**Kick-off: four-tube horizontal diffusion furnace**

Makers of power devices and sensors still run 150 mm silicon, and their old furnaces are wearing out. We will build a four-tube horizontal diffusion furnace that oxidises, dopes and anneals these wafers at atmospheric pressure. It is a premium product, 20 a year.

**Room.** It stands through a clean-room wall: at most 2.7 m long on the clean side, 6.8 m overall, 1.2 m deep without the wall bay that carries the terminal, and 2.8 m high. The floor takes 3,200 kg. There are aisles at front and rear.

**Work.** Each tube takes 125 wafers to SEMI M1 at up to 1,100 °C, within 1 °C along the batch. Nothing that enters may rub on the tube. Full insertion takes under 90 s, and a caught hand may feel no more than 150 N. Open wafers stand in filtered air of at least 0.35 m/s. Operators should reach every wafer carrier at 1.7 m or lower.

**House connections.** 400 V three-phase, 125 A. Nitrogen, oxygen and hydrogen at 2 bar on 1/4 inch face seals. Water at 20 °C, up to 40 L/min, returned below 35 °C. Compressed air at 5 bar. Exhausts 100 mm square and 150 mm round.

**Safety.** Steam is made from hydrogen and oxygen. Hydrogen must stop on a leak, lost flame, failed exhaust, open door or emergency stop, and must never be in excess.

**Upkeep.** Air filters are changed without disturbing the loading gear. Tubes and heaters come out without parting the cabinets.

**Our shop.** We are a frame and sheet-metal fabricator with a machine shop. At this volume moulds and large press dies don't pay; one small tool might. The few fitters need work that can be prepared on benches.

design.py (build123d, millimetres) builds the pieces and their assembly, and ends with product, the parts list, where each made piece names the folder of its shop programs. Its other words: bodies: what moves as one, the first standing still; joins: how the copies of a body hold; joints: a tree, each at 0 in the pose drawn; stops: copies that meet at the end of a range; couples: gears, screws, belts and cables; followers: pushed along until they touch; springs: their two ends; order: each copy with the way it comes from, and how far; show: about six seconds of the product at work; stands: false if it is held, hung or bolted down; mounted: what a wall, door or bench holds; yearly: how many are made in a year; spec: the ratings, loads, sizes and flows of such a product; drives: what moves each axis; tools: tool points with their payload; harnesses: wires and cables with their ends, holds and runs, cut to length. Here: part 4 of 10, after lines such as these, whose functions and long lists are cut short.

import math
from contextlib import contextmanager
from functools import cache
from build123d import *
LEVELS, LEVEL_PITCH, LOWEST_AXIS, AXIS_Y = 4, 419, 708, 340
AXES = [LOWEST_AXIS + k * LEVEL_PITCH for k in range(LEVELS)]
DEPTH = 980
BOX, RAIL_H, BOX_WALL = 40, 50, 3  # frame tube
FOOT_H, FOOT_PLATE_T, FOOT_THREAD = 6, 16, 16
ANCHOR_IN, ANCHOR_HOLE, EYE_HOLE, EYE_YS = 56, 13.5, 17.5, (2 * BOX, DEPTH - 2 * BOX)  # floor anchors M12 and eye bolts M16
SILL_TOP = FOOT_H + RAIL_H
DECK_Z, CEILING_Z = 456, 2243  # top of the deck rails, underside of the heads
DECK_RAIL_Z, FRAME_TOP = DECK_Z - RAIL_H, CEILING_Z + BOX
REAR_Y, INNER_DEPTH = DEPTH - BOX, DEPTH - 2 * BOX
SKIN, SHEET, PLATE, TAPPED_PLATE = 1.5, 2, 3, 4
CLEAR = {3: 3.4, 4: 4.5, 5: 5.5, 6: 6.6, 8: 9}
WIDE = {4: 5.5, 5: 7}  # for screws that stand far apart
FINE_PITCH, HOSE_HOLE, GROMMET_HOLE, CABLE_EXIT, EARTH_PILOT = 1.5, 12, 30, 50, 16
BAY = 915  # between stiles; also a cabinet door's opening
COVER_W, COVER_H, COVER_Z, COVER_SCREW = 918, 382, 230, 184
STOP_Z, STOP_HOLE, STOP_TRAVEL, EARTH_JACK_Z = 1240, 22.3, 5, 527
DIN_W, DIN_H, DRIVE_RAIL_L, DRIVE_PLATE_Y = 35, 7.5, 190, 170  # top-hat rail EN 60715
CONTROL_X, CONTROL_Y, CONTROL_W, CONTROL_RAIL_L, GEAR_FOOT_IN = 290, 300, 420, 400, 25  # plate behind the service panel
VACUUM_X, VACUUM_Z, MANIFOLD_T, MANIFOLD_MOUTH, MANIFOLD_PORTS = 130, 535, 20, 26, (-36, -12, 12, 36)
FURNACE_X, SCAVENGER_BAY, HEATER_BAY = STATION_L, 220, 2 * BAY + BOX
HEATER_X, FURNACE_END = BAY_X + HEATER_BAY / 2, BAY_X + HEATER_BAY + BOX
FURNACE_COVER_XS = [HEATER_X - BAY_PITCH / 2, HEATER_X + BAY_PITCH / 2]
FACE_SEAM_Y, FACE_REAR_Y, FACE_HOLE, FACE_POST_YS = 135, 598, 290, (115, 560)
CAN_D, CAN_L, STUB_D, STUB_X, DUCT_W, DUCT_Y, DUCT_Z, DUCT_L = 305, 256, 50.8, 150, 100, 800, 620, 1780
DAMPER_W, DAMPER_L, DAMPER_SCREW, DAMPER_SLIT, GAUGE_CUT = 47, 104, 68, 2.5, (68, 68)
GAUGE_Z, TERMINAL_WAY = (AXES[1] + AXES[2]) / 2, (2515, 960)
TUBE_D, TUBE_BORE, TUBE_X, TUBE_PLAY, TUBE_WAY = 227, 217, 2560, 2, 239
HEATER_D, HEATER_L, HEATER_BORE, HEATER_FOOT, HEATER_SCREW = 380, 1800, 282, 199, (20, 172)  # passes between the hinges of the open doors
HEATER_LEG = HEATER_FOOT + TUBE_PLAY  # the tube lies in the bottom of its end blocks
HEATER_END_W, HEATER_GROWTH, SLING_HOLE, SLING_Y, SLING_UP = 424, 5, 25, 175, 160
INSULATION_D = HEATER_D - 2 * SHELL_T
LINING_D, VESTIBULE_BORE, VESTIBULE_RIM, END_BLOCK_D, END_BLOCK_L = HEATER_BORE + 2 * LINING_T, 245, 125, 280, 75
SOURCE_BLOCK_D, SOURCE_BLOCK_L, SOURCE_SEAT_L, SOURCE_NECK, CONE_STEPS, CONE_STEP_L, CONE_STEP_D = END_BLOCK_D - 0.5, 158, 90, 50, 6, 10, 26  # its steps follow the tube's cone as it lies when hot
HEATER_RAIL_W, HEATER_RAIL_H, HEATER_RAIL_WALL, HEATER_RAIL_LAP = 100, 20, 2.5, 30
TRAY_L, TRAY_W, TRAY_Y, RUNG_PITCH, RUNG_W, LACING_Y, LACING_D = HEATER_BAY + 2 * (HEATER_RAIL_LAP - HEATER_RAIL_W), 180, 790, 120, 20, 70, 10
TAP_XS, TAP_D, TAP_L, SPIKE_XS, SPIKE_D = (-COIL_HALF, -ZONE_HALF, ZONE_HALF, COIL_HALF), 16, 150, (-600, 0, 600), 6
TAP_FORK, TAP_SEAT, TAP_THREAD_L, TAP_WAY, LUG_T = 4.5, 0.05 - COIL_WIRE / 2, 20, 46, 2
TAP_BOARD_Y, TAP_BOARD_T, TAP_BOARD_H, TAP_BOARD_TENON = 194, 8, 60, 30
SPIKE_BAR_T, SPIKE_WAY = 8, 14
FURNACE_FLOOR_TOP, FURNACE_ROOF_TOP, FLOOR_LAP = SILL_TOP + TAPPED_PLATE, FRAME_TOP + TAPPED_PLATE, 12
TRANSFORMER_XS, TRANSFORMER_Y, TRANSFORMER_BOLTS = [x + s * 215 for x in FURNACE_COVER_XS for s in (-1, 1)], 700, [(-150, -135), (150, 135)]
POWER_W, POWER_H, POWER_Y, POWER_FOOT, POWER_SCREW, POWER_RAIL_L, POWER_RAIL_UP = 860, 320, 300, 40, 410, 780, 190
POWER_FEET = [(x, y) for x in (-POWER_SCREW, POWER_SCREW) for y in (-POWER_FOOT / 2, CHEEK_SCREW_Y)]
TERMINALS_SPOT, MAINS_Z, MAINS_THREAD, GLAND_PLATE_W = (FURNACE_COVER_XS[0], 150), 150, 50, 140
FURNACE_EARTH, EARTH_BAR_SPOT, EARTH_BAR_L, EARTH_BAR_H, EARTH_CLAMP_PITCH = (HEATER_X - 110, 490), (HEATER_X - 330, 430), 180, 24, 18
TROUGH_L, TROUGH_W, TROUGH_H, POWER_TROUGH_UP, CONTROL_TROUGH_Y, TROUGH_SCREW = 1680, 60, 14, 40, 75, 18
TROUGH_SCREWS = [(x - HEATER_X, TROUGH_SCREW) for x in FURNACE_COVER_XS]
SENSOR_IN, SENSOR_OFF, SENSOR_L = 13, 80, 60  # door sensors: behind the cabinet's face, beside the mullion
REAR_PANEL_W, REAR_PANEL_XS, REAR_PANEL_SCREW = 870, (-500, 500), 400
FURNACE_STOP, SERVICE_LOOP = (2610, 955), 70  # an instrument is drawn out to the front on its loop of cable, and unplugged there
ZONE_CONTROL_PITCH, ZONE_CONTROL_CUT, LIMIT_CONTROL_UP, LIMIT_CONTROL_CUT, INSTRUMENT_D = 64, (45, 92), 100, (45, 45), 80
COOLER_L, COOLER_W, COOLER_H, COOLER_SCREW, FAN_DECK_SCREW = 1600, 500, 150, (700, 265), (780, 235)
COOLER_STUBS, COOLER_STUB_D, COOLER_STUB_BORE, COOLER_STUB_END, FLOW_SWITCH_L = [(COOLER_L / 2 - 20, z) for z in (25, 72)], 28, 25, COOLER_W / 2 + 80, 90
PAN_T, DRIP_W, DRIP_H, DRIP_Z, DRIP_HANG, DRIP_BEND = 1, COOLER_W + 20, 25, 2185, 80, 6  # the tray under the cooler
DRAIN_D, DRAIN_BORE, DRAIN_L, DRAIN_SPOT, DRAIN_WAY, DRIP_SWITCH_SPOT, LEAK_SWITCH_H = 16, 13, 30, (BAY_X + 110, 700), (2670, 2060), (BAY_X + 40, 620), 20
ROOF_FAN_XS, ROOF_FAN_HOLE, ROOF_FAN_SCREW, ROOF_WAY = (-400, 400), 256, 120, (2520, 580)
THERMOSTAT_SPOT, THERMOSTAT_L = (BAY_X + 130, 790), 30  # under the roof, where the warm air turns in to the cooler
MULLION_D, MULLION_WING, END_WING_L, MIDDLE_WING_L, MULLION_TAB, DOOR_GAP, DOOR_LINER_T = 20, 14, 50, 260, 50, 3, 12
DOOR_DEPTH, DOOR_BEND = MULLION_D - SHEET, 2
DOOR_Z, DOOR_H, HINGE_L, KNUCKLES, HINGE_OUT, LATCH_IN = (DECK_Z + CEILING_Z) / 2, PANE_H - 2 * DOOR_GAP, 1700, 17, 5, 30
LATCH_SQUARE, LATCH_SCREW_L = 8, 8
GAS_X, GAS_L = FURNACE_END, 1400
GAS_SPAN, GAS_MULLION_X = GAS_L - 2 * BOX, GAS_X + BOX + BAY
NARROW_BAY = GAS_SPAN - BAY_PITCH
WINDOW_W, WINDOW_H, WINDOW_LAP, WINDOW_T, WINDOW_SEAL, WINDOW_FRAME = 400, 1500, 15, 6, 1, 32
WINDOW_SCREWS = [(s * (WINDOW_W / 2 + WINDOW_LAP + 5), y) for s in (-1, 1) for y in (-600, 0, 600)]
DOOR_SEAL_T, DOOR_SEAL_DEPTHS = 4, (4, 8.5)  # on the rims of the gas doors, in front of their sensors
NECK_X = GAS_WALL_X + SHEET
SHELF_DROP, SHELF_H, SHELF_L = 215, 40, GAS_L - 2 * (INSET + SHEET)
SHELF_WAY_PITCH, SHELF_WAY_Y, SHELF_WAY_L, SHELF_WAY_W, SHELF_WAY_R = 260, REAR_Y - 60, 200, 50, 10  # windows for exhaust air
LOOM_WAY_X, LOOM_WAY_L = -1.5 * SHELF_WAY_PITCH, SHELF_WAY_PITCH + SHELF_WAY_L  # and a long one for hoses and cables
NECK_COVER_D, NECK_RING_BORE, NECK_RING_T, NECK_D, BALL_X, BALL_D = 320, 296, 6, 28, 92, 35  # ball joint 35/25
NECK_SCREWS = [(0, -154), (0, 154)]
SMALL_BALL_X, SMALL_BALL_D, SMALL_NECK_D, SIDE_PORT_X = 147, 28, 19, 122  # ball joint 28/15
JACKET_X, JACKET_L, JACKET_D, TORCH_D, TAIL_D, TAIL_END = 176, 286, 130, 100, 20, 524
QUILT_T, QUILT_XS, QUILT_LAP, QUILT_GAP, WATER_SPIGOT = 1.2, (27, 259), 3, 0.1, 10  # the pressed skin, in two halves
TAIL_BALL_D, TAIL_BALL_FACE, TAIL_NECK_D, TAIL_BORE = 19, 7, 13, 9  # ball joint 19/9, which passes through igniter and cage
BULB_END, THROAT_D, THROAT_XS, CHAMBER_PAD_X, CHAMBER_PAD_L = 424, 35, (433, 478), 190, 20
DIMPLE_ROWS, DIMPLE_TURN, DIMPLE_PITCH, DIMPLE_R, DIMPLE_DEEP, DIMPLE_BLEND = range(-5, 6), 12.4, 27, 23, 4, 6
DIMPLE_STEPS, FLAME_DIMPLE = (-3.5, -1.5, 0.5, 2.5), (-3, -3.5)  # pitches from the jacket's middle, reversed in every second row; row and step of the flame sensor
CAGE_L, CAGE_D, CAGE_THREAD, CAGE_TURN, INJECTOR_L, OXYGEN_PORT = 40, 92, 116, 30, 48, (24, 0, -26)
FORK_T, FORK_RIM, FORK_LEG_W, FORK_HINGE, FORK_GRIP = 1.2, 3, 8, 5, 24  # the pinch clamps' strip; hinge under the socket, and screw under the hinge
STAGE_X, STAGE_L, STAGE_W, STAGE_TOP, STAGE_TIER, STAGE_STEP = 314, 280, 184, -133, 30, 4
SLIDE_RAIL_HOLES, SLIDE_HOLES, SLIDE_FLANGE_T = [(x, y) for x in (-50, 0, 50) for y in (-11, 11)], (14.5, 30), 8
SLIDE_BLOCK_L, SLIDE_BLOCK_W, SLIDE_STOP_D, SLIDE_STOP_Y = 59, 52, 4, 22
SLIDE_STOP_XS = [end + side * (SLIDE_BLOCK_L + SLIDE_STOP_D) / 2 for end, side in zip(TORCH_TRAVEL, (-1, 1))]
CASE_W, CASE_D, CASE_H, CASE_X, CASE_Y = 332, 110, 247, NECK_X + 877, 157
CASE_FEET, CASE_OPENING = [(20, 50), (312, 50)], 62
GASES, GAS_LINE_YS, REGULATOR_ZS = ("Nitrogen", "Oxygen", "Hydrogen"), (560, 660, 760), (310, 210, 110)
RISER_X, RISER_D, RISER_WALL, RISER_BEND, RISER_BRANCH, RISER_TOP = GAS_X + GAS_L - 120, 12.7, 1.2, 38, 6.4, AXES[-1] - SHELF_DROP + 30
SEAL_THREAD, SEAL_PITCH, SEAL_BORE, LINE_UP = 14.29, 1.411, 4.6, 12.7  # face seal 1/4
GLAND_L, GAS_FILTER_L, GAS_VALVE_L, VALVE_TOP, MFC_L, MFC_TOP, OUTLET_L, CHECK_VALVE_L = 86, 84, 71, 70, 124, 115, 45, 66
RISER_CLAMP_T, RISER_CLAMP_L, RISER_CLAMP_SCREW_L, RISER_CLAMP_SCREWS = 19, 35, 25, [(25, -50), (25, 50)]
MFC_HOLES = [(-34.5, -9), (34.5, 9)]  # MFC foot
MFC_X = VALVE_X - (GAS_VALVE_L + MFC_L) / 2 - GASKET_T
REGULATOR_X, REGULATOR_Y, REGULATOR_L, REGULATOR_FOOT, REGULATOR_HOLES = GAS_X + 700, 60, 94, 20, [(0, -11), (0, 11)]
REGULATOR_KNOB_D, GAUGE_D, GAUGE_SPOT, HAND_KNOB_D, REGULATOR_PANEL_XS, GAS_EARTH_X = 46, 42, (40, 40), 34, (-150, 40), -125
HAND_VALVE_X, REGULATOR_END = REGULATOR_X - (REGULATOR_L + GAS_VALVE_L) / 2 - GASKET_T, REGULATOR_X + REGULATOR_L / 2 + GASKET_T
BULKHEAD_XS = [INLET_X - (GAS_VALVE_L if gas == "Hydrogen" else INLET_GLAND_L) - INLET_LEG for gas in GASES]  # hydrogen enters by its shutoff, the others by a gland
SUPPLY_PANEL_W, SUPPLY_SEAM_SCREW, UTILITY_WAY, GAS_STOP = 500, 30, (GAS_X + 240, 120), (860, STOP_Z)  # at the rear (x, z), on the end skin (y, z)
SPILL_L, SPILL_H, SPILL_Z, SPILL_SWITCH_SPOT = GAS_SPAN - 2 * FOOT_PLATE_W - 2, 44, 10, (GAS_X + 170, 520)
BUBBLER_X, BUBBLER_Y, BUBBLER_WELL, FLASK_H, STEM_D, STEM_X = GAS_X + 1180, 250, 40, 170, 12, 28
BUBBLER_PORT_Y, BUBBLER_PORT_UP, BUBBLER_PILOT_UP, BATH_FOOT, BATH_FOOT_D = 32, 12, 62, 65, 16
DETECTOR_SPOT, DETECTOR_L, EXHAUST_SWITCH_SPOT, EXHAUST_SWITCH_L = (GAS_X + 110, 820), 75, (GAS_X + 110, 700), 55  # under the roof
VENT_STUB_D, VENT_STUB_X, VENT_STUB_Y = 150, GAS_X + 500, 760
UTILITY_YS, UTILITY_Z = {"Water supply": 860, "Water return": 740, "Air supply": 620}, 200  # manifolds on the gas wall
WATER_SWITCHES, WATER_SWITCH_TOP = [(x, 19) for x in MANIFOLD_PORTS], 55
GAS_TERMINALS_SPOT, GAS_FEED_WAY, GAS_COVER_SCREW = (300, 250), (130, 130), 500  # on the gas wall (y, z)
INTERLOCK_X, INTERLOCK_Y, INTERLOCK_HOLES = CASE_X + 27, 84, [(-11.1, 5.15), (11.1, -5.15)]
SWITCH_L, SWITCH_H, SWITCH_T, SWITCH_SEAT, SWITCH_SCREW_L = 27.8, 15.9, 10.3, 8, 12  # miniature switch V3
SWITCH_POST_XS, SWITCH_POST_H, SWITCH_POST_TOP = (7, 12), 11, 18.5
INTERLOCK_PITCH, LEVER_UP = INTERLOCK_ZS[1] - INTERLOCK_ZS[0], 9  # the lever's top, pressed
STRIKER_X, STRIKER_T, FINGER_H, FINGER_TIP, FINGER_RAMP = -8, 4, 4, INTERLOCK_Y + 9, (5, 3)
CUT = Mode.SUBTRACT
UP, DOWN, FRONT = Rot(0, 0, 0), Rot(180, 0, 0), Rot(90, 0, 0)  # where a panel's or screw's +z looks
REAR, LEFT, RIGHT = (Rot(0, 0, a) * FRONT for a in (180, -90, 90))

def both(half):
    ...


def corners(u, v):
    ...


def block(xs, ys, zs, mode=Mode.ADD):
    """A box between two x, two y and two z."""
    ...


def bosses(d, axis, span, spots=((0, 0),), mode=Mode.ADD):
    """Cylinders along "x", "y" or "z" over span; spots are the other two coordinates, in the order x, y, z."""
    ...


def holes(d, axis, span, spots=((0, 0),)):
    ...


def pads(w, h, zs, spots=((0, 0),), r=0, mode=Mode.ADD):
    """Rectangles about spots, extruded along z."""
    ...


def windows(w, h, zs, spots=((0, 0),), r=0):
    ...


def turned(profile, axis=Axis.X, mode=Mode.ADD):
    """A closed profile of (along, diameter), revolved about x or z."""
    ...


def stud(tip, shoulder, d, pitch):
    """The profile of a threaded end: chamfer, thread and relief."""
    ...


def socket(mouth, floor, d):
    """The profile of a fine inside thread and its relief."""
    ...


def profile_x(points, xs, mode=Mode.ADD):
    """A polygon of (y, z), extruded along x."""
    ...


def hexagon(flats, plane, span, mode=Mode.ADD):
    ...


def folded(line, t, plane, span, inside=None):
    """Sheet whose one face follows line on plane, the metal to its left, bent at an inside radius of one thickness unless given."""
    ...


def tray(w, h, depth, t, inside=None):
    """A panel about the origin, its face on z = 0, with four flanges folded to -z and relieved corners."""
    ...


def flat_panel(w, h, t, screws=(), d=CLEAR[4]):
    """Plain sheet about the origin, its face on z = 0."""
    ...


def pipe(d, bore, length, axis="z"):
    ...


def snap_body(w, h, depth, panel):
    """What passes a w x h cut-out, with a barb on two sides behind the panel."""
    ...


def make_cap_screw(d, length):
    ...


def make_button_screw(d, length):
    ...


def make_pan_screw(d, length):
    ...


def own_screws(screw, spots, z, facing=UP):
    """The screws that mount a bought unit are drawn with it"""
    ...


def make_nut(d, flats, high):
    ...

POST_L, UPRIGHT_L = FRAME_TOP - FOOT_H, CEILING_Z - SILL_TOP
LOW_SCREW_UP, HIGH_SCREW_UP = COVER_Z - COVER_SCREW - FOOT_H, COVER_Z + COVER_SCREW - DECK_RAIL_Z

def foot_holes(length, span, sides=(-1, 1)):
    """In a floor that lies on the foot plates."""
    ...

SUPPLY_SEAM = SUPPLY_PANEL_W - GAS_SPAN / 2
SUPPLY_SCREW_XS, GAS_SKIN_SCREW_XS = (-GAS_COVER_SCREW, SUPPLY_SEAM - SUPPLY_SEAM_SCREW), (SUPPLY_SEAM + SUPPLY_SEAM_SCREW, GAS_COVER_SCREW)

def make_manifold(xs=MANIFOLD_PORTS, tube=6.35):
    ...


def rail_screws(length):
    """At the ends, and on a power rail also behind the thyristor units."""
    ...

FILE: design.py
def make_end_block():
    return pipe(END_BLOCK_D, TUBE_D + 2 * TUBE_PLAY, END_BLOCK_L, "x")


SOURCE_BORES = [(SOURCE_NECK + k * CONE_STEP_D, SOURCE_SEAT_L + (CONE_STEPS + 1 - k) * CONE_STEP_L) for k in range(1, CONE_STEPS + 1)] + [(TUBE_D + 2 * TUBE_PLAY, SOURCE_SEAT_L)]


def make_source_block():
    with BuildPart() as cap:  # bears the tube and insulates it up to the neck cover; it is drawn out through the gas wall
        add(pipe(SOURCE_BLOCK_D, SOURCE_NECK, SOURCE_BLOCK_L, "x"))
        for d, depth in SOURCE_BORES:
            holes(d, "x", (0, depth))
    return cap.part


def make_tap_board():
    span = (0, TAP_BOARD_T)
    with BuildPart() as board:  # takes the pull of the cables off the taps; its tenons sit in the heater's ends
        block(both(HEATER_L / 2 - 0.2), span, both(TAP_BOARD_H / 2))
        block(both(HEATER_L / 2 + PLATE), span, both(TAP_BOARD_TENON / 2))
        holes(TAP_D + 0.5, "y", span, [(x, 0) for x in TAP_XS])
    return board.part


def make_heater_shell():
    with BuildPart() as shell:
        bosses(HEATER_D, "x", both(HEATER_L / 2))
        holes(INSULATION_D, "x", both(HEATER_L / 2))
        holes(TAP_WAY, "y", (0, HEATER_D), [(x, 0) for x in TAP_XS])
        holes(SPIKE_WAY, "y", (-HEATER_D, 0), [(x, 0) for x in SPIKE_XS])
    return shell.part


def make_heater_end():
    with BuildPart() as plate:
        folded([(-PLATE, HEATER_D / 2 + 4), (-PLATE, -HEATER_LEG), (32, -HEATER_LEG)], PLATE, Plane.XZ, both(HEATER_END_W / 2))
        holes(END_BLOCK_D + 4, "x", (-PLATE, 0))
        holes(SLING_HOLE, "x", (-PLATE, 0), [(y, SLING_UP) for y in both(SLING_Y)])
        for side in (-1, 1):
            block((-PLATE, 0), (side * (TAP_BOARD_Y - 0.15), side * (TAP_BOARD_Y + TAP_BOARD_T + 0.15)), both(TAP_BOARD_TENON / 2 + 0.15), CUT)
        with BuildSketch(Plane.XY.offset(-HEATER_LEG)):  # slots let the hot shell grow
            with Locations(*[(HEATER_SCREW[0], y) for y in both(HEATER_SCREW[1])]):
                SlotCenterToCenter(HEATER_GROWTH, CLEAR[5])
        extrude(amount=PLATE, mode=CUT)
    return plate.part


def make_spike_bar():
    return flat_panel(2 * SPIKE_XS[-1] + 60, 25, SPIKE_BAR_T, [(x, 0) for x in SPIKE_XS], 12)


def make_spike_thermocouple():
    tip = TUBE_D / 2 + 4 - HEATER_D / 2 - SPIKE_BAR_T
    with BuildPart() as spike:
        turned([(tip, 0), (tip, SPIKE_D), (-SPIKE_BAR_T, SPIKE_D), (-SPIKE_BAR_T, 12), (40, 12), (40, 0)], Axis.Z)
        hexagon(17, Plane.XY, (0, 12))
    return spike.part


# ---------------------------------------------------------------- furnace cabinet: skins, power and cooling
EARTH_BAR_SCREWS, EARTH_CLAMPS = [(x, 0) for x in both(EARTH_BAR_L / 2 - 8)], [(k - 3.5) * EARTH_CLAMP_PITCH for k in range(8)]
BASE_Z = (SILL_TOP + DECK_RAIL_Z) / 2


def make_furnace_floor():
    span = (0, TAPPED_PLATE)
    with BuildPart() as floor:
        block((FURNACE_X + BOX - HEATER_X, (HEATER_BAY + BOX) / 2), both(INNER_DEPTH / 2), span)
        pads(POWER_W, INNER_DEPTH + 2 * FLOOR_LAP, span, [(x - HEATER_X, 0) for x in FURNACE_COVER_XS])  # laps onto the long sills
        holes(8, "z", span, [(x - HEATER_X + u, TRANSFORMER_Y - DEPTH / 2 + v) for x in TRANSFORMER_XS for u, v in TRANSFORMER_BOLTS])
        holes(5, "z", span, [(x - HEATER_X + u, POWER_Y - DEPTH / 2 + v) for x in FURNACE_COVER_XS for u, v in POWER_FEET])
        foot_holes(HEATER_BAY, span)
        with Locations((-HEATER_X, -DEPTH / 2)):
            holes(5, "z", span, [(EARTH_BAR_SPOT[0] + x, EARTH_BAR_SPOT[1]) for x, _ in EARTH_BAR_SCREWS])
            holes(4, "z", span, [(TERMINALS_SPOT[0] + x, TERMINALS_SPOT[1]) for x in rail_screws(DRIVE_RAIL_L)])
            holes(4, "z", span, [(x, CONTROL_TROUGH_Y - TROUGH_SCREW) for x in FURNACE_COVER_XS])
            holes(EARTH_PILOT + 0.1, "z", span, [FURNACE_EARTH])
    return floor.part


def make_gland_plate():
    return flat_panel(GLAND_PLATE_W, DECK_RAIL_Z - SILL_TOP, TAPPED_PLATE, [(0, MAINS_Z - BASE_Z)], MAINS_THREAD + 0.3)


def make_earth_bar():
    with BuildPart() as bar:
        pads(EARTH_BAR_L, 14, (0, SHEET))
        pads(len(EARTH_CLAMPS) * EARTH_CLAMP_PITCH, 14, (0, EARTH_BAR_H))
        bosses(8, "y", (-11, 0), [(x, EARTH_BAR_H - 8) for x in EARTH_CLAMPS])  # clamp screws
        own_screws(make_button_screw(5, 10), EARTH_BAR_SCREWS, SHEET)
    return bar.part


def make_mains_gland():
    with BuildPart() as gland:
        bosses(MAINS_THREAD, "z", (-10, 39))
        for span in ((0, 9.4), (16, 33)):
            hexagon(55, Plane.XY, span)
        holes(35, "z", (-10, 39))
    return gland.part


def make_gland_nut():
    return make_nut(MAINS_THREAD, 60, 5)


def make_cable_trough():
    half = TROUGH_W / 2
    with BuildPart() as trough:
        folded([(-half, TROUGH_H), (-half, 0), (half, 0), (half, TROUGH_H)], SHEET, Plane.YZ, both(TROUGH_L / 2))
        with BuildSketch():
            with GridLocations(50, 18, TROUGH_L // 50, 3):
                SlotOverall(25, 7)
        extrude(amount=SHEET, mode=CUT)
        holes(CLEAR[4], "z", (0, SHEET), TROUGH_SCREWS)
    return trough.part


def make_cable_ladder():
    half, bays = TRAY_W / 2, int(TRAY_L / RUNG_PITCH / 2)
    with BuildPart() as ladder:
        folded([(half, -HEATER_RAIL_H), (half, 0), (-half, 0), (-half, -HEATER_RAIL_H)], SHEET, Plane.YZ, both(TRAY_L / 2))
        windows(RUNG_PITCH - RUNG_W, TRAY_W - 30, (-SHEET, 0), [((k + 0.5) * RUNG_PITCH, 0) for k in range(-bays, bays)], r=5)
    return ladder.part


def make_lacing_bar():
    return pipe(LACING_D, 0, TRAY_L, "x")


def make_door_sensor():
    under_rail = SENSOR_L - DOOR_GAP / 2 - RAIL_H
    with BuildPart() as sensor:
        bosses(8, "z", (0, SENSOR_L))
        hexagon(13, Plane.XY, (under_rail - 4, under_rail))  # lock nut
    return sensor.part


def make_furnace_roof():
    span = (0, TAPPED_PLATE)
    with BuildPart() as roof:  # carries the cooler
        block((FURNACE_X + 10 - HEATER_X, FURNACE_END - 5 - HEATER_X), both(DEPTH / 2 - 10), span)
        windows(COOLER_L - 80, COOLER_W - 60, span, r=10)
        windows(DUCT_W + 0.4, DUCT_W + 0.4, span, [(FURNACE_X + STUB_X - HEATER_X, DUCT_Y - DEPTH / 2)], r=3)
        holes(5, "z", span, [*corners(*COOLER_SCREW), (THERMOSTAT_SPOT[0] - HEATER_X, THERMOSTAT_SPOT[1] - DEPTH / 2)])
        holes(EYE_HOLE, "z", span, corners((HEATER_BAY + BOX) / 2, EYE_YS[1] - DEPTH / 2))
        holes(GROMMET_HOLE, "z", span, [(ROOF_WAY[0] - HEATER_X, ROOF_WAY[1] - DEPTH / 2)])
    return roof.part


def make_drip_tray():
    with BuildPart() as pan:  # hangs by its ends from the cross heads; the air passes over its sides; its corners are welded tight
        for plane, across, along, high in ((Plane.XZ, HEATER_BAY, DRIP_W, DRIP_HANG), (Plane.YZ, DRIP_W, HEATER_BAY, DRIP_H)):
            folded([(-across / 2, high), (-across / 2, 0), (across / 2, 0), (across / 2, high)], PAN_T, plane, both(along / 2 - DRIP_BEND - 1.5 * PAN_T), DRIP_BEND)
        holes(DRAIN_D, "z", (0, PAN_T), [(DRAIN_SPOT[0] - HEATER_X, DRAIN_SPOT[1] - DEPTH / 2)])
    return pan.part


def make_drain_stub():
    return pipe(DRAIN_D, DRAIN_BORE, DRAIN_L)


def make_leak_switch():
    with BuildPart() as switch:
        pads(40, 24, (0, 2), r=4)
        bosses(20, "z", (0, LEAK_SWITCH_H))
    return switch.part


def make_cabinet_thermostat():
    with BuildPart() as thermostat:  # stops the heaters when the cooling air fails
        turned([(-8, 0), (-8, 5), (0, 5), (0, 10), (14, 10), (14, 20), (THERMOSTAT_L - 4, 20), (THERMOSTAT_L - 4, 4), (THERMOSTAT_L, 4), (THERMOSTAT_L, 0)], Axis.Z)
        hexagon(17, Plane.XY, (0, 4))
    return thermostat.part


def scavenger_panel(way, d):
    return flat_panel(SCAVENGER_BAY, CEILING_Z - FOOT_H - BOX, SHEET, [way], d)


def make_scavenger_skin():
    return scavenger_panel((SKIN_X - DRAIN_WAY[0], DRAIN_WAY[1] - SKIN_Z), GROMMET_HOLE)


SKIN_X, SKIN_Z = FURNACE_X + BOX + SCAVENGER_BAY / 2, (CEILING_Z + FOOT_H + BOX) / 2
ZONE_CONTROL_SPOTS = [(k * ZONE_CONTROL_PITCH, z - SKIN_Z) for z in AXES for k in (-1, 0, 1)]
LIMIT_CONTROL_SPOTS = [(0, z + LIMIT_CONTROL_UP - SKIN_Z) for z in AXES]


def make_zone_panel():
    with BuildPart() as panel:
        add(scavenger_panel((TERMINAL_WAY[0] - SKIN_X, TERMINAL_WAY[1] - SKIN_Z), HOSE_HOLE))
        windows(*ZONE_CONTROL_CUT, (-SHEET, 0), ZONE_CONTROL_SPOTS)
        windows(*LIMIT_CONTROL_CUT, (-SHEET, 0), LIMIT_CONTROL_SPOTS)
        windows(*GAUGE_CUT, (-SHEET, 0), [(0, GAUGE_Z - SKIN_Z)])
        holes(STOP_HOLE, "z", (-SHEET, 0), [(FURNACE_STOP[0] - SKIN_X, FURNACE_STOP[1] - SKIN_Z)])
    return panel.part


def panel_instrument(w, h):
    with BuildPart() as instrument:
        pads(w + 3, h + 3, (0, 8), r=2)
        windows(w - 7, 0.45 * h, (7, 8), [(0, 0.2 * h)])
        pads(8, 8, (8, 9), [(11 * (k - 1.5), -h / 3) for k in range(4)])
        snap_body(w, h, INSTRUMENT_D, SHEET)
    return instrument.part


def make_zone_controller():
    return panel_instrument(*ZONE_CONTROL_CUT)


def make_limit_controller():
    return panel_instrument(*LIMIT_CONTROL_CUT)


def make_rear_panel():
    return flat_panel(REAR_PANEL_W, COVER_H, SKIN, corners(REAR_PANEL_SCREW, COVER_SCREW))


def make_transformer():
    with BuildPart() as transformer:  # each zone has a core of its own, so that it is fired alone
        pads(366, 300, (0, 5), r=8)
        for x, stack, limb, high in ((0, 120, 60, 295), (-138, 60, 44, 220), (138, 60, 44, 220)):
            coils = [(x, y) for y in both(1.1 * limb)]
            pads(stack, 3.2 * limb, (5, 5 + high), [(x, 0)])
            pads(stack + limb - 14, 2.1 * limb, (10 + limb, high - limb), coils, r=limb / 3)
            for low in (5, 5 + high - limb):  # yoke clamps
                pads(stack + 16, 3.6 * limb, (low, low + limb), [(x, 0)])
        for x, y in ((-138, -65), (138, 65)):  # lifting eyes
            bosses(40, "y", (y - 4, y + 4), [(x, 241)])
            holes(22, "y", (y - 4, y + 4), [(x, 241)])
        pads(300, 40, (300, 320))  # terminals and fuses
        holes(9, "z", (316, 320), [(25 * k, 0) for k in range(-5, 6)])
        own_screws(make_cap_screw(8, 16), TRANSFORMER_BOLTS, 5)
    return transformer.part


def make_air_cooler():
    (header_x, low), (_, high) = COOLER_STUBS
    tubes = [(110 * (k - 1.5), z) for k in range(4) for z in (low, high)]
    with BuildPart() as cooler:
        pads(COOLER_L, COOLER_W + 60, (0, SHEET))
        pads(COOLER_L, COOLER_W, (0, COOLER_H))
        windows(COOLER_L - 80, COOLER_W - 60, (90, COOLER_H))
        windows(30, COOLER_W - 60, (0, 90), [(38 * (k - 19.5), 0) for k in range(40)])  # fins
        bosses(16, "x", both(COOLER_L / 2), tubes)
        bosses(COOLER_STUB_D, "y", (COOLER_W / 2, COOLER_STUB_END), COOLER_STUBS)
        holes(14, "x", both(header_x), tubes)  # water runs out along the lower row and back along the upper
        holes(COOLER_STUB_BORE, "y", (20 - COOLER_W / 2, COOLER_STUB_END), COOLER_STUBS)
        block((-header_x - 10, 10 - header_x), both(COOLER_W / 2 - 20), (low - 10, high + 10), CUT)
        bosses(COOLER_STUB_D, "y", (COOLER_STUB_END - 1, COOLER_STUB_END), COOLER_STUBS[:1])  # inlet strainer
        with Locations((header_x, 0, low)):
            holes(9, "y", (COOLER_STUB_END - 1, COOLER_STUB_END), corners(5, 5))
        own_screws(make_button_screw(5, 10), corners(*COOLER_SCREW), SHEET)
        holes(5, "z", (COOLER_H - 12, COOLER_H), corners(*FAN_DECK_SCREW))
    return cooler.part


def make_flow_switch():
    with BuildPart() as switch:  # its sleeve is pressed onto the cooler's outlet
        bosses(COOLER_STUB_D + 8, "y", (-25, FLOW_SWITCH_L - 35))
        bosses(COOLER_STUB_D, "y", (0, FLOW_SWITCH_L))
        pads(32, 40, (0, 60), [(0, 25)], r=4)
        holes(COOLER_STUB_D, "y", (-25, 0))
        holes(COOLER_STUB_BORE, "y", (0, FLOW_SWITCH_L))
        block(both(1.5), (FLOW_SWITCH_L - 5, FLOW_SWITCH_L), both(COOLER_STUB_BORE / 2 + 1))  # the bar that retains its piston
    return switch.part


def make_fan_deck():
    with BuildPart() as deck:
        add(flat_panel(COOLER_L, COOLER_W, TAPPED_PLATE, corners(*FAN_DECK_SCREW), WIDE[5]))
        holes(ROOF_FAN_HOLE, "z", (-TAPPED_PLATE, 0), [(x, 0) for x in ROOF_FAN_XS])
        holes(5, "z", (-TAPPED_PLATE, 0), [(0, 0)] + [(x + u, v) for x in ROOF_FAN_XS for u, v in corners(ROOF_FAN_SCREW, ROOF_FAN_SCREW)])
    return deck.part


def make_roof_fan_frame():
    with BuildPart() as frame:
        pads(280, 280, (0, SHEET), r=12)
        bosses(ROOF_FAN_HOLE + 6, "z", (0, 85))
        holes(ROOF_FAN_HOLE, "z", (0, 85))
        for d in range(96, ROOF_FAN_HOLE, 24):  # finger guard
            turned([(82, d), (82, d + 5), (85, d + 5), (85, d)], Axis.Z)
        pads(ROOF_FAN_HOLE + 2, 10, (80, 85))
        pads(10, ROOF_FAN_HOLE + 2, (80, 85))
        bosses(72, "z", (15, 85))
        own_screws(make_button_screw(5, 10), corners(ROOF_FAN_SCREW, ROOF_FAN_SCREW), SHEET)
    return frame.part


def make_roof_fan_rotor():
    with BuildPart() as rotor:
        bosses(92, "z", (18, 68))
        with Locations((0, 0, 43)):
            with PolarLocations(80, 5):
                Box(82, 70, 2, rotation=(35, 0, 0))
        holes(72.2, "z", (0, 85))
    return rotor.part


# ---------------------------------------------------------------- cabinet doors (hinged at -x)
def door_leaf(bay):
    tray(bay - 2 * DOOR_GAP, DOOR_H, DOOR_DEPTH, SKIN, DOOR_BEND)
    windows(20, 20, (-SKIN, 0), [(bay / 2 - LATCH_IN, 0)])


def make_furnace_door():
    with BuildPart() as door:
        door_leaf(BAY)
    return door.part


def make_door_liner():
    with BuildPart() as liner:  # keeps the door cool to the touch
        pads(BAY - 20, DOOR_H - 14, (-DOOR_LINER_T, 0), r=5)
        windows(4 * LATCH_IN, 40, (-DOOR_LINER_T, 0), [(BAY / 2, 0)], r=10)
    return liner.part


def make_gas_door():
    with BuildPart() as door:
        door_leaf(BAY)
        windows(WINDOW_W, WINDOW_H, (-SKIN, 0), r=15)
        holes(CLEAR[4], "z", (-SKIN, 0), WINDOW_SCREWS)
    return door.part


GLAZING_T = WINDOW_T + 2 * WINDOW_SEAL


def make_door_window():
    with BuildPart() as pane:  # with its edge gasket, as squeezed
        pads(WINDOW_W + 2 * WINDOW_LAP, WINDOW_H + 2 * WINDOW_LAP, (-GLAZING_T, 0))
        for span in ((-WINDOW_SEAL, 0), (-GLAZING_T, WINDOW_SEAL - GLAZING_T)):
            windows(WINDOW_W, WINDOW_H, span)
    return pane.part


def make_window_frame():
    with BuildPart() as frame:  # clamps the pane to the inside of the door
        add(flat_panel(WINDOW_W + 2 * WINDOW_FRAME, WINDOW_H + 2 * WINDOW_FRAME, TAPPED_PLATE, WINDOW_SCREWS, 4))
        windows(WINDOW_W, WINDOW_H, (-TAPPED_PLATE, 0), r=15)
    return frame.part


def make_narrow_door():
    with BuildPart() as door:
        door_leaf(NARROW_BAY)
    return door.part


def door_seal(bay):
    w, span = bay - 2 * DOOR_GAP, [-depth for depth in DOOR_SEAL_DEPTHS]
    with BuildPart() as seal:  # the frame squeezes it by a quarter
        pads(w + 2 * DOOR_SEAL_T, DOOR_H + 2 * DOOR_SEAL_T, span)
        windows(w, DOOR_H, span)
    return seal.part


def make_gas_door_seal():
    return door_seal(BAY)


def make_narrow_door_seal():
    return door_seal(NARROW_BAY)


def hinge_leaf(side):
    """One leaf of a continuous hinge along y, with every second knuckle."""
    pitch, first = HINGE_L / KNUCKLES, (side + 1) // 2
    spots = [(k - (KNUCKLES - 1) / 2) * pitch for k in range(first, KNUCKLES, 2)]
    block((side * (HINGE_OUT + 0.5), side * 25), both(HINGE_L / 2), (0, SHEET))
    pads(10, pitch - 0.4, (0, SHEET), [(side * 5, y) for y in spots])
    with Locations(*[(0, y, HINGE_OUT) for y in spots]):
        Cylinder(HINGE_OUT - 0.2, pitch - 0.4, rotation=(90, 0, 0))


def make_hinge_frame_leaf():
    with BuildPart() as leaf:
        hinge_leaf(-1)
        bosses(5, "y", both(HINGE_L / 2 - 1), [(0, HINGE_OUT)])
    return leaf.part


def make_hinge_door_leaf():
    with BuildPart() as leaf:
        hinge_leaf(1)
        holes(5.1, "y", both(HINGE_L / 2), [(0, HINGE_OUT)])
    return leaf.part


def make_latch_barrel():
    with BuildPart() as barrel:
        bosses(30, "z", (0, 4))
        snap_body(20, 20, MULLION_D, SKIN)
        holes(12.1, "z", (-MULLION_D, 4))
    return barrel.part


def make_latch_knob():
    end = -MULLION_D - PLATE
    with BuildPart() as knob:
        pads(LATCH_SQUARE, LATCH_SQUARE, (end, 0))
        bosses(12, "z", (-MULLION_D, 4))
        bosses(22, "z", (4, 8))
        pads(8, 44, (8, 24), r=3)
        holes(4, "z", (end, end + LATCH_SCREW_L + 2))
    return knob.part


def make_latch_tongue():
    with BuildPart() as tongue:  # the square drives it, the screw keeps it on
        block((-9, LATCH_IN + 14), both(9), (-PLATE, 0))
        fillet(tongue.edges().filter_by(Axis.Z), 4)
        chamfer(tongue.edges().group_by(Axis.Z)[-1], 1)  # rides up onto the mullion
        windows(LATCH_SQUARE + 0.1, LATCH_SQUARE + 0.1, (-PLATE, 0))
        bosses(14, "z", (-PLATE - 1, -PLATE))
        hexagon(7, Plane.XY, (-PLATE - 4, -PLATE))
        bosses(4, "z", (-PLATE, LATCH_SCREW_L - PLATE))
    return tongue.part


# ---------------------------------------------------------------- gas cabinet: skins and shelves
UPRIGHT_Z, GAS_MIDDLE = (SILL_TOP + CEILING_Z) / 2, GAS_X + GAS_L / 2
RISER_SPOTS = [(RISER_X - GAS_MIDDLE, y - DEPTH / 2) for y in GAS_LINE_YS]


def make_gas_wall():
    necks = [(AXIS_Y - DEPTH / 2, z - UPRIGHT_Z) for z in AXES]
    with BuildPart() as wall:
        pads(INNER_DEPTH, UPRIGHT_L, (-SHEET, 0))
        holes(FACE_HOLE, "z", (-SHEET, 0), necks)
        holes(4, "z", (-SHEET, 0), [(y + u, z + v) for y, z in necks for u, v in NECK_SCREWS])
        with Locations((-DEPTH / 2, -UPRIGHT_Z)):
            holes(5, "z", (-SHEET, 0), [(y, UTILITY_Z) for y in UTILITY_YS.values()])
            holes(4, "z", (-SHEET, 0), [(GAS_TERMINALS_SPOT[0] + y, GAS_TERMINALS_SPOT[1]) for y in rail_screws(CONTROL_RAIL_L)])
            holes(GROMMET_HOLE, "z", (-SHEET, 0), [GAS_FEED_WAY])
    return wall.part


def make_gas_end_skin():
    return flat_panel(INNER_DEPTH, UPRIGHT_L, SKIN, [(GAS_STOP[0] - DEPTH / 2, GAS_STOP[1] - UPRIGHT_Z)], STOP_HOLE)


def gas_skin(xs, screw_xs, slot_xs=(), t=SKIN):
    """Air enters by the slots and leaves by the roof; with the leaks they make 0.02 m2, so 400 m3/h hold the cabinet 50 Pa under the room."""
    block(xs, both(COVER_H / 2), (-t, 0))
    holes(CLEAR[4], "z", (-t, 0), [(x, z) for x in screw_xs for z in both(COVER_SCREW)])
    if slot_xs:
        windows(200, 8, (-t, 0), [(x, 0) for x in slot_xs], r=3)


def make_supply_panel():
    with BuildPart() as panel:  # the house's gas, water and air come in here
        gas_skin((-GAS_SPAN / 2, SUPPLY_SEAM), SUPPLY_SCREW_XS, t=SHEET)
        with Locations((-GAS_MIDDLE, -COVER_Z)):
            holes(SEAL_THREAD + 0.7, "z", (-SHEET, 0), [*zip(BULKHEAD_XS, REGULATOR_ZS)])
            holes(GROMMET_HOLE, "z", (-SHEET, 0), [UTILITY_WAY])
    return panel.part

def make_spill_tray():
    with BuildPart() as pan:  # its corners are welded tight
        tray(SPILL_L, INNER_DEPTH, SPILL_H, PAN_T)
        holes(CLEAR[4], "y", both(INNER_DEPTH / 2), [(x, SPILL_Z - FOOT_H - LOW_SCREW_UP) for x in both(GAS_COVER_SCREW)])
    return pan.part


def make_gas_base_skin():
    with BuildPart() as skin:
        gas_skin((SUPPLY_SEAM + 2, GAS_SPAN / 2), GAS_SKIN_SCREW_XS, (0, 250, 500))
    return skin.part


def make_regulator_cover():
    with BuildPart() as cover:
        gas_skin(both(GAS_SPAN / 2), both(GAS_COVER_SCREW), (-500, -250, 250, 500))
        with Locations(*[(REGULATOR_X - GAS_MIDDLE, z - COVER_Z) for z in REGULATOR_ZS]):
            for d, spot in ((HAND_KNOB_D, (HAND_VALVE_X - REGULATOR_X, 0)), (REGULATOR_KNOB_D, (0, 0)), (GAUGE_D, GAUGE_SPOT)):
                holes(d + 3, "z", (-SKIN, 0), [spot])
    return cover.part


def make_regulator_panel():
    back, low, high = REGULATOR_Y + REGULATOR_FOOT + SHEET - BOX, SILL_TOP - COVER_Z, DECK_RAIL_Z - COVER_Z
    with BuildPart() as panel:  # a channel between the front rails; the exhaust air sweeps through its ends
        folded([(-BOX / 2, low), (back, low), (back, high), (-BOX / 2, high)], SHEET, Plane.YZ, REGULATOR_PANEL_XS)
        holes(CLEAR[5], "y", (back - SHEET, back), [(u, z + v - COVER_Z) for z in REGULATOR_ZS for u, v in REGULATOR_HOLES])
        holes(EARTH_PILOT + 0.1, "y", (back - SHEET, back), [(GAS_EARTH_X, 0)])
    return panel.part


def make_gas_roof():
    with BuildPart() as roof:
        pads(GAS_L - 10, DEPTH - 20, (0, SHEET))
        holes(EYE_HOLE, "z", (0, SHEET), corners((GAS_L - BOX) / 2, EYE_YS[1] - DEPTH / 2))
        holes(VENT_STUB_D - 2 * SHEET, "z", (0, SHEET), [(VENT_STUB_X - GAS_MIDDLE, VENT_STUB_Y - DEPTH / 2)])
        holes(5, "z", (0, SHEET), [(x - GAS_MIDDLE, y - DEPTH / 2) for x, y in (DETECTOR_SPOT, EXHAUST_SWITCH_SPOT)])
    return roof.part


def make_vent_stub():
    return pipe(VENT_STUB_D, VENT_STUB_D - 2 * SHEET, 115)


def make_hydrogen_detector():
    with BuildPart() as detector:
        turned([(-6, 0), (-6, 5), (0, 5), (0, 36), (25, 36), (25, 56), (DETECTOR_L - 12, 56), (DETECTOR_L - 12, 16), (DETECTOR_L, 16), (DETECTOR_L, 0)], Axis.Z)
        with PolarLocations(18, 8):
            windows(6, 5, (6, 20))  # sinter guard
    return detector.part


def make_exhaust_switch():
    with BuildPart() as switch:  # the hollow stud leads the room's pressure to the diaphragm
        turned([(-6, 2), (-6, 5), (0, 5), (0, 80), (22, 80), (22, 60), (EXHAUST_SWITCH_L, 56), (EXHAUST_SWITCH_L, 0), (8, 0), (8, 2)], Axis.Z)
        holes(4, "z", (12, 22), [(35, 0)])
    return switch.part


def make_return_manifold():
    with BuildPart() as manifold:  # each jacket's water passes a flow switch of its own before the branches join
        add(make_manifold())
        bosses(12, "z", (MANIFOLD_T - 6, WATER_SWITCH_TOP), WATER_SWITCHES)
    return manifold.part


def make_gas_shelf():
    def local(spots):
        return [(x - GAS_MIDDLE, y - DEPTH / 2) for x, y in spots]

    span = (-SHEET, 0)
    with BuildPart() as shelf:
        tray(SHELF_L, INNER_DEPTH, SHELF_H, SHEET)
        for k, (x, y) in enumerate(RISER_SPOTS):  # a riser passes with its branch glands
            reach = GLAND_L - 8
            windows(22 + reach, 22 + reach * (k == 0), span, [(x - reach / 2, y - reach / 2 * (k == 0))], r=3)
        holes(4, "z", span, local([(NECK_X + STAGE_X + x, AXIS_Y + y) for x, y in (*SLIDE_RAIL_HOLES, (SLIDE_STOP_XS[1], -SLIDE_STOP_Y))]))
        holes(BATH_FOOT_D + 1, "z", span, local([(BUBBLER_X + x, BUBBLER_Y + y) for x, y in corners(BATH_FOOT, BATH_FOOT)]))
        holes(CLEAR[4], "z", span, local([(MFC_X + u, y + v) for y in GAS_LINE_YS for u, v in MFC_HOLES]))
        holes(4, "z", span, local([(CASE_X - u, CASE_Y - v) for u, v in CASE_FEET]))
        holes(4, "z", span, local([(RISER_X + u, GAS_LINE_YS[1] + v) for u, v in RISER_CLAMP_SCREWS]))
        for length, xs in ((SHELF_WAY_L, [SHELF_WAY_PITCH * k for k in range(3)]), (LOOM_WAY_L, [LOOM_WAY_X])):
            windows(length, SHELF_WAY_W, span, [(x, SHELF_WAY_Y - DEPTH / 2) for x in xs], r=SHELF_WAY_R)
    return shelf.part


def make_shelf_rib():
    with BuildPart() as rib:  # keeps the torch in line with its tube
        block(both(SHELF_L / 2 - SHEET), both(PLATE / 2), (-SHELF_H, -SHEET))
        chamfer(rib.edges().filter_by(Axis.Y).group_by(Axis.Z)[-1], 2 * SHEET)
    return rib.part


def make_edge_trim():
    with BuildPart() as trim:
        for lap, span, mode in ((4, (0, 1.5), Mode.ADD), (0, (-SHEET, 0), Mode.ADD), (2, (-SHEET - 1.5, -SHEET), Mode.ADD), (-2, (-SHEET - 1.5, 1.5), CUT)):
            pads(LOOM_WAY_L + 2 * lap, SHELF_WAY_W + 2 * lap, span, r=SHELF_WAY_R + lap, mode=mode)
    return trim.part


def make_interlock_bracket():
    reach, end, half = GAS_MULLION_X - MULLION_WING / 2 - INTERLOCK_X, -SWITCH_L / 2 - 1.5, SWITCH_H / 2 + 0.5
    with BuildPart() as bracket:  # a fork with a tine behind each switch; the striker's fingers pass over the tines
        folded([(reach, MULLION_D - INTERLOCK_Y), (reach, 0), (end, 0)], SHEET, Plane.XY, (-half, INTERLOCK_PITCH + half))
        block((end, -end), (-SHEET, 0), (half, INTERLOCK_PITCH - half), CUT)
        holes(3, "y", (-SHEET, 0), [(-u, z + v) for z in (0, INTERLOCK_PITCH) for u, v in INTERLOCK_HOLES])
    return bracket.part


def make_interlock_striker():
    span, (run, rise) = both(STRIKER_T / 2), FINGER_RAMP
    with BuildPart() as striker:  # its fingers ride up on the switches' levers; it is set on them and welded with the door shut
        block(span, (SKIN, INTERLOCK_Y / 2), (0, INTERLOCK_PITCH + FINGER_H))
        for z in (0, INTERLOCK_PITCH):
            profile_x([(SKIN, z), (FINGER_TIP - run, z), (FINGER_TIP, z + rise), (FINGER_TIP, z + FINGER_H), (SKIN, z + FINGER_H)], span)
    return striker.part


def make_interlock_switch():
    with BuildPart() as switch:
        block(SWITCH_POST_XS, (-1.5, SWITCH_POST_H / 2 + 1), (0, SWITCH_POST_TOP))  # terminal post
        block(SWITCH_POST_XS, (1 - SWITCH_POST_H / 2, 0), (SWITCH_T + 0.5, SWITCH_POST_TOP))
        chamfer(switch.edges().filter_by(Axis.X).group_by(Axis.Z)[-1], 2)
        pads(SWITCH_L, SWITCH_H, (0, SWITCH_T), r=1)
        windows(6.4, 6.4, (SWITCH_SEAT, SWITCH_T), INTERLOCK_HOLES, r=1)  # seats of the screws
        holes(3.1, "z", (0, SWITCH_SEAT), INTERLOCK_HOLES)
        windows(9, 6, (0, SWITCH_T), [(-SWITCH_L / 2, -SWITCH_H / 2)])  # the common contact leaves here
        block((4, SWITCH_L / 2 - 1), (0, LEVER_UP - 0.4), (0, SWITCH_T - 1))  # crown round the button
        block((-6.6, -6.2), both(SWITCH_H / 2), (SWITCH_T - 0.4, SWITCH_T), CUT)  # seam of the cover
    return switch.part


def make_interlock_lever():
    """The switch's bright metal: lever, terminal clamp with screw and nut, contact pin, tag and mounting screws."""
    (near, far), middle = SWITCH_POST_XS, (1, (SWITCH_T + SWITCH_POST_TOP) / 2 + 0.5)
    clamp_screw, foot_screw = make_pan_screw(3, 0.8), make_pan_screw(3, SWITCH_SCREW_L)
    with BuildPart() as metal:
        block((-7, SWITCH_L / 2), (LEVER_UP - 0.4, LEVER_UP), (1, 8))
        block((-7, -6.6), (SWITCH_H / 2, LEVER_UP), (1, 8))
        for xs, top in (((near - 0.8, near), SWITCH_POST_TOP - 1), ((far, far + 0.8), SWITCH_POST_TOP)):
            block(xs, [middle[0] + v for v in both(SWITCH_POST_H / 2)], (SWITCH_T + 0.5, top))
        with Locations(Pos(near - 0.8, *middle) * LEFT):
            add(clamp_screw)
        hexagon(5, Plane((far, *middle), z_dir=(1, 0, 0)), (0, 5.5))
        bosses(3, "x", (SWITCH_L / 2, SWITCH_L / 2 + 9), [(5, SWITCH_SEAT)])
        block((-SWITCH_L / 2, 4.5 - SWITCH_L / 2), (-6.5, -6), (3, 7.8))
        own_screws(foot_screw, INTERLOCK_HOLES, SWITCH_SEAT)
    return metal.part


# ---------------------------------------------------------------- tube neck and steam torch (about the tube's axis)
def make_neck_cover():
    with BuildPart() as cover:
        add(pipe(NECK_COVER_D, BALL_D + 5, SHEET, "x"))
        holes(CLEAR[4], "x", (0, SHEET), NECK_SCREWS)
    return cover.part


def make_neck_ring():
    with BuildPart() as ring:
        add(pipe(NECK_COVER_D, NECK_RING_BORE, NECK_RING_T, "x"))
        holes(CLEAR[4], "x", (0, NECK_RING_T), NECK_SCREWS)
    return ring.part


def make_neck_collar():
    with BuildPart() as collar:
        add(pipe(56, NECK_D - 0.4, 12, "x"))
        fillet(collar.edges().filter_by(GeomType.CIRCLE).group_by(SortBy.RADIUS)[-1], 5)
        with BuildSketch(Plane.YZ):  # the braid's strands
            with PolarLocations(28, 24):
                Rectangle(7, 1.2, rotation=30)
        extrude(amount=12, mode=CUT)
    return collar.part


def ball_at(x, d, mode=Mode.ADD):
    with Locations((x, 0, 0)):
        Sphere(d / 2, rotation=(0, 90, 0), mode=mode)


ADAPTER_BALL, ADAPTER_BORE, SOCKET_WALL, BALL_FACE, SIDE_PORT_L = SMALL_BALL_X - BALL_X, 14, 3.5, 10, 40
ADAPTER_SOCKET = [(0, BALL_D + 2 * SOCKET_WALL), (12, BALL_D + 2 * SOCKET_WALL), (21, SMALL_NECK_D)]
CHAMBER_START, CHAMBER_END, THROAT_START, THROAT_END, CHAMBER_L = (x - SMALL_BALL_X for x in (JACKET_X + 10, BULB_END, *THROAT_XS, TAIL_END))
CHAMBER_OUTSIDE = [(0, SMALL_BALL_D + 2 * SOCKET_WALL), (10, SMALL_BALL_D + 2 * SOCKET_WALL), (16, 22), (22, 22), (CHAMBER_START, TORCH_D), (CHAMBER_END, TORCH_D),
                   (THROAT_START, THROAT_D), (THROAT_END, THROAT_D), (THROAT_END + 8, TAIL_D), (CHAMBER_L - 22, TAIL_D), (CHAMBER_L - 16, TAIL_NECK_D), (CHAMBER_L, TAIL_NECK_D)]
CHAMBER_INSIDE = [(24, ADAPTER_BORE), (CHAMBER_START + 2, TORCH_D - 6), (CHAMBER_END - 2, TORCH_D - 6), (THROAT_START - 2, THROAT_D - 6), (THROAT_END - 1, THROAT_D - 6),
                  (THROAT_END + 7, TAIL_D - 6), (CHAMBER_L - 23, TAIL_D - 6), (CHAMBER_L - 17, TAIL_BORE), (CHAMBER_L, TAIL_BORE)]


def make_neck_adapter():
    port = [(SIDE_PORT_X - BALL_X, 0)]
    with BuildPart() as adapter:
        turned([(0, 0), *ADAPTER_SOCKET, (ADAPTER_BALL, SMALL_NECK_D), (ADAPTER_BALL, 0)])
        ball_at(ADAPTER_BALL, SMALL_BALL_D)
        bosses(6.35, "z", (-SIDE_PORT_L, 0), port)
        ball_at(0, BALL_D + 0.1, CUT)
        block((ADAPTER_BALL + BALL_FACE, ADAPTER_BALL + SMALL_BALL_D), both(20), both(20), CUT)
        holes(ADAPTER_BORE, "x", (0, ADAPTER_BALL + BALL_FACE))
        holes(4, "z", (-SIDE_PORT_L, 0), port)
    return adapter.part


def make_torch_chamber():
    with BuildPart() as chamber:
        turned([(0, ADAPTER_BORE), *CHAMBER_OUTSIDE, *CHAMBER_INSIDE[::-1]])
        ball_at(0, SMALL_BALL_D + 0.1, CUT)
        ball_at(CHAMBER_L, TAIL_BALL_D)
        with Locations((CHAMBER_L, 0)):
            block((TAIL_BALL_FACE, TAIL_BALL_D), both(TAIL_D), both(TAIL_D), CUT)
            holes(TAIL_BORE, "x", both(TAIL_BALL_D))
    return chamber.part


def make_chamber_pad():
    return pipe(LINER_BORE, TORCH_D - 0.2, CHAMBER_PAD_L, "x")  # as squeezed; through it the chamber takes its jacket along


def make_joint_clamp(ball, neck, socket):
    """A pinch clamp of thin strip: one fork bears on the back of the ball, the other on the socket's shoulder; hinge and screw are below."""
    (start, outside), (end, inside) = socket[1:3]
    back, shoulder, hinge = -math.sqrt(ball**2 - neck**2) / 2, (start + end) / 2, -outside / 2 - FORK_HINGE
    low, middle = hinge - FORK_GRIP, (back + shoulder) / 2
    with BuildPart() as clamp:
        for d, span in (((outside + inside) / 2, (shoulder, shoulder + FORK_T)), (neck + 0.1, (back - FORK_T, back))):
            bosses(d + 2 * FORK_RIM, "x", span)
            block(span, both(FORK_LEG_W / 2), (low - 3, 0))
            holes(d, "x", span)
            block(span, both(d / 2), (0, outside), CUT)
        bosses(3, "x", (back - 2 * FORK_T, shoulder + 2 * FORK_T), [(0, hinge), (0, low)])
        bosses(8, "x", (middle - 1.5, middle + 1.5), [(0, low)])  # thumb nut
    return clamp.part


def dimple_at(row, step):
    """On the front half of the jacket, looking outward."""
    return Rot(90 + row * DIMPLE_TURN, 0, 0) * Pos(JACKET_L / 2 + (-1) ** row * step * DIMPLE_PITCH, 0, JACKET_D / 2)


DIMPLES = [dimple_at(row, step) * Pos(0, 0, DIMPLE_R - DIMPLE_DEEP) for row in DIMPLE_ROWS for step in DIMPLE_STEPS]
LINER_BORE, LINER_SEAT_D = TORCH_D + 10, JACKET_D - 2 * QUILT_T - QUILT_GAP
LINER_WAIST_D, LINER_WAIST = LINER_SEAT_D - 2 * DIMPLE_DEEP, (QUILT_XS[0] + QUILT_LAP, QUILT_XS[1] - QUILT_LAP)
FLAME_PORT, FLAME_PORT_D = DOWN * dimple_at(*FLAME_DIMPLE) * Pos(0, 0, (LINER_WAIST_D - JACKET_D) / 2), 14
LINER_SOCKET, CAGE_STUD = socket(JACKET_L, JACKET_L - 13, CAGE_THREAD), stud(-10, 0, CAGE_THREAD, FINE_PITCH)
CAGE_FLANGE, CAGE_FLOOR, CAGE_BORE, CAGE_EYE, CAGE_WINDOW = 2, CAGE_L - 2, CAGE_D - 5, CAGE_D - 12, (CAGE_L - 7, 55, 6)
EARTH_SCREW = Rot(45, 0, 0) * Pos(CAGE_L / 2, 0, CAGE_D / 2)  # on a bar between the cage's windows


def dimpled_drum(inset, span=QUILT_XS):
    """The front half of all that lies inside the skin's outer face, or inside a face so much further in."""
    with BuildPart() as drum:
        bosses(JACKET_D - 2 * inset, "x", span)
        block(span, (-QUILT_GAP / 2, JACKET_D), both(JACKET_D), CUT)
        with Locations(*DIMPLES):
            Sphere(DIMPLE_R + inset, rotation=(0, 90, 90), mode=CUT)
    return drum.part


def blend_dimples(piece, inset):
    dishes = [face for face in piece.faces().filter_by(GeomType.SPHERE) if math.isclose(face.radius, DIMPLE_R + inset)]
    fillet([rim for dish in dishes for rim in dish.edges()], DIMPLE_BLEND - inset)
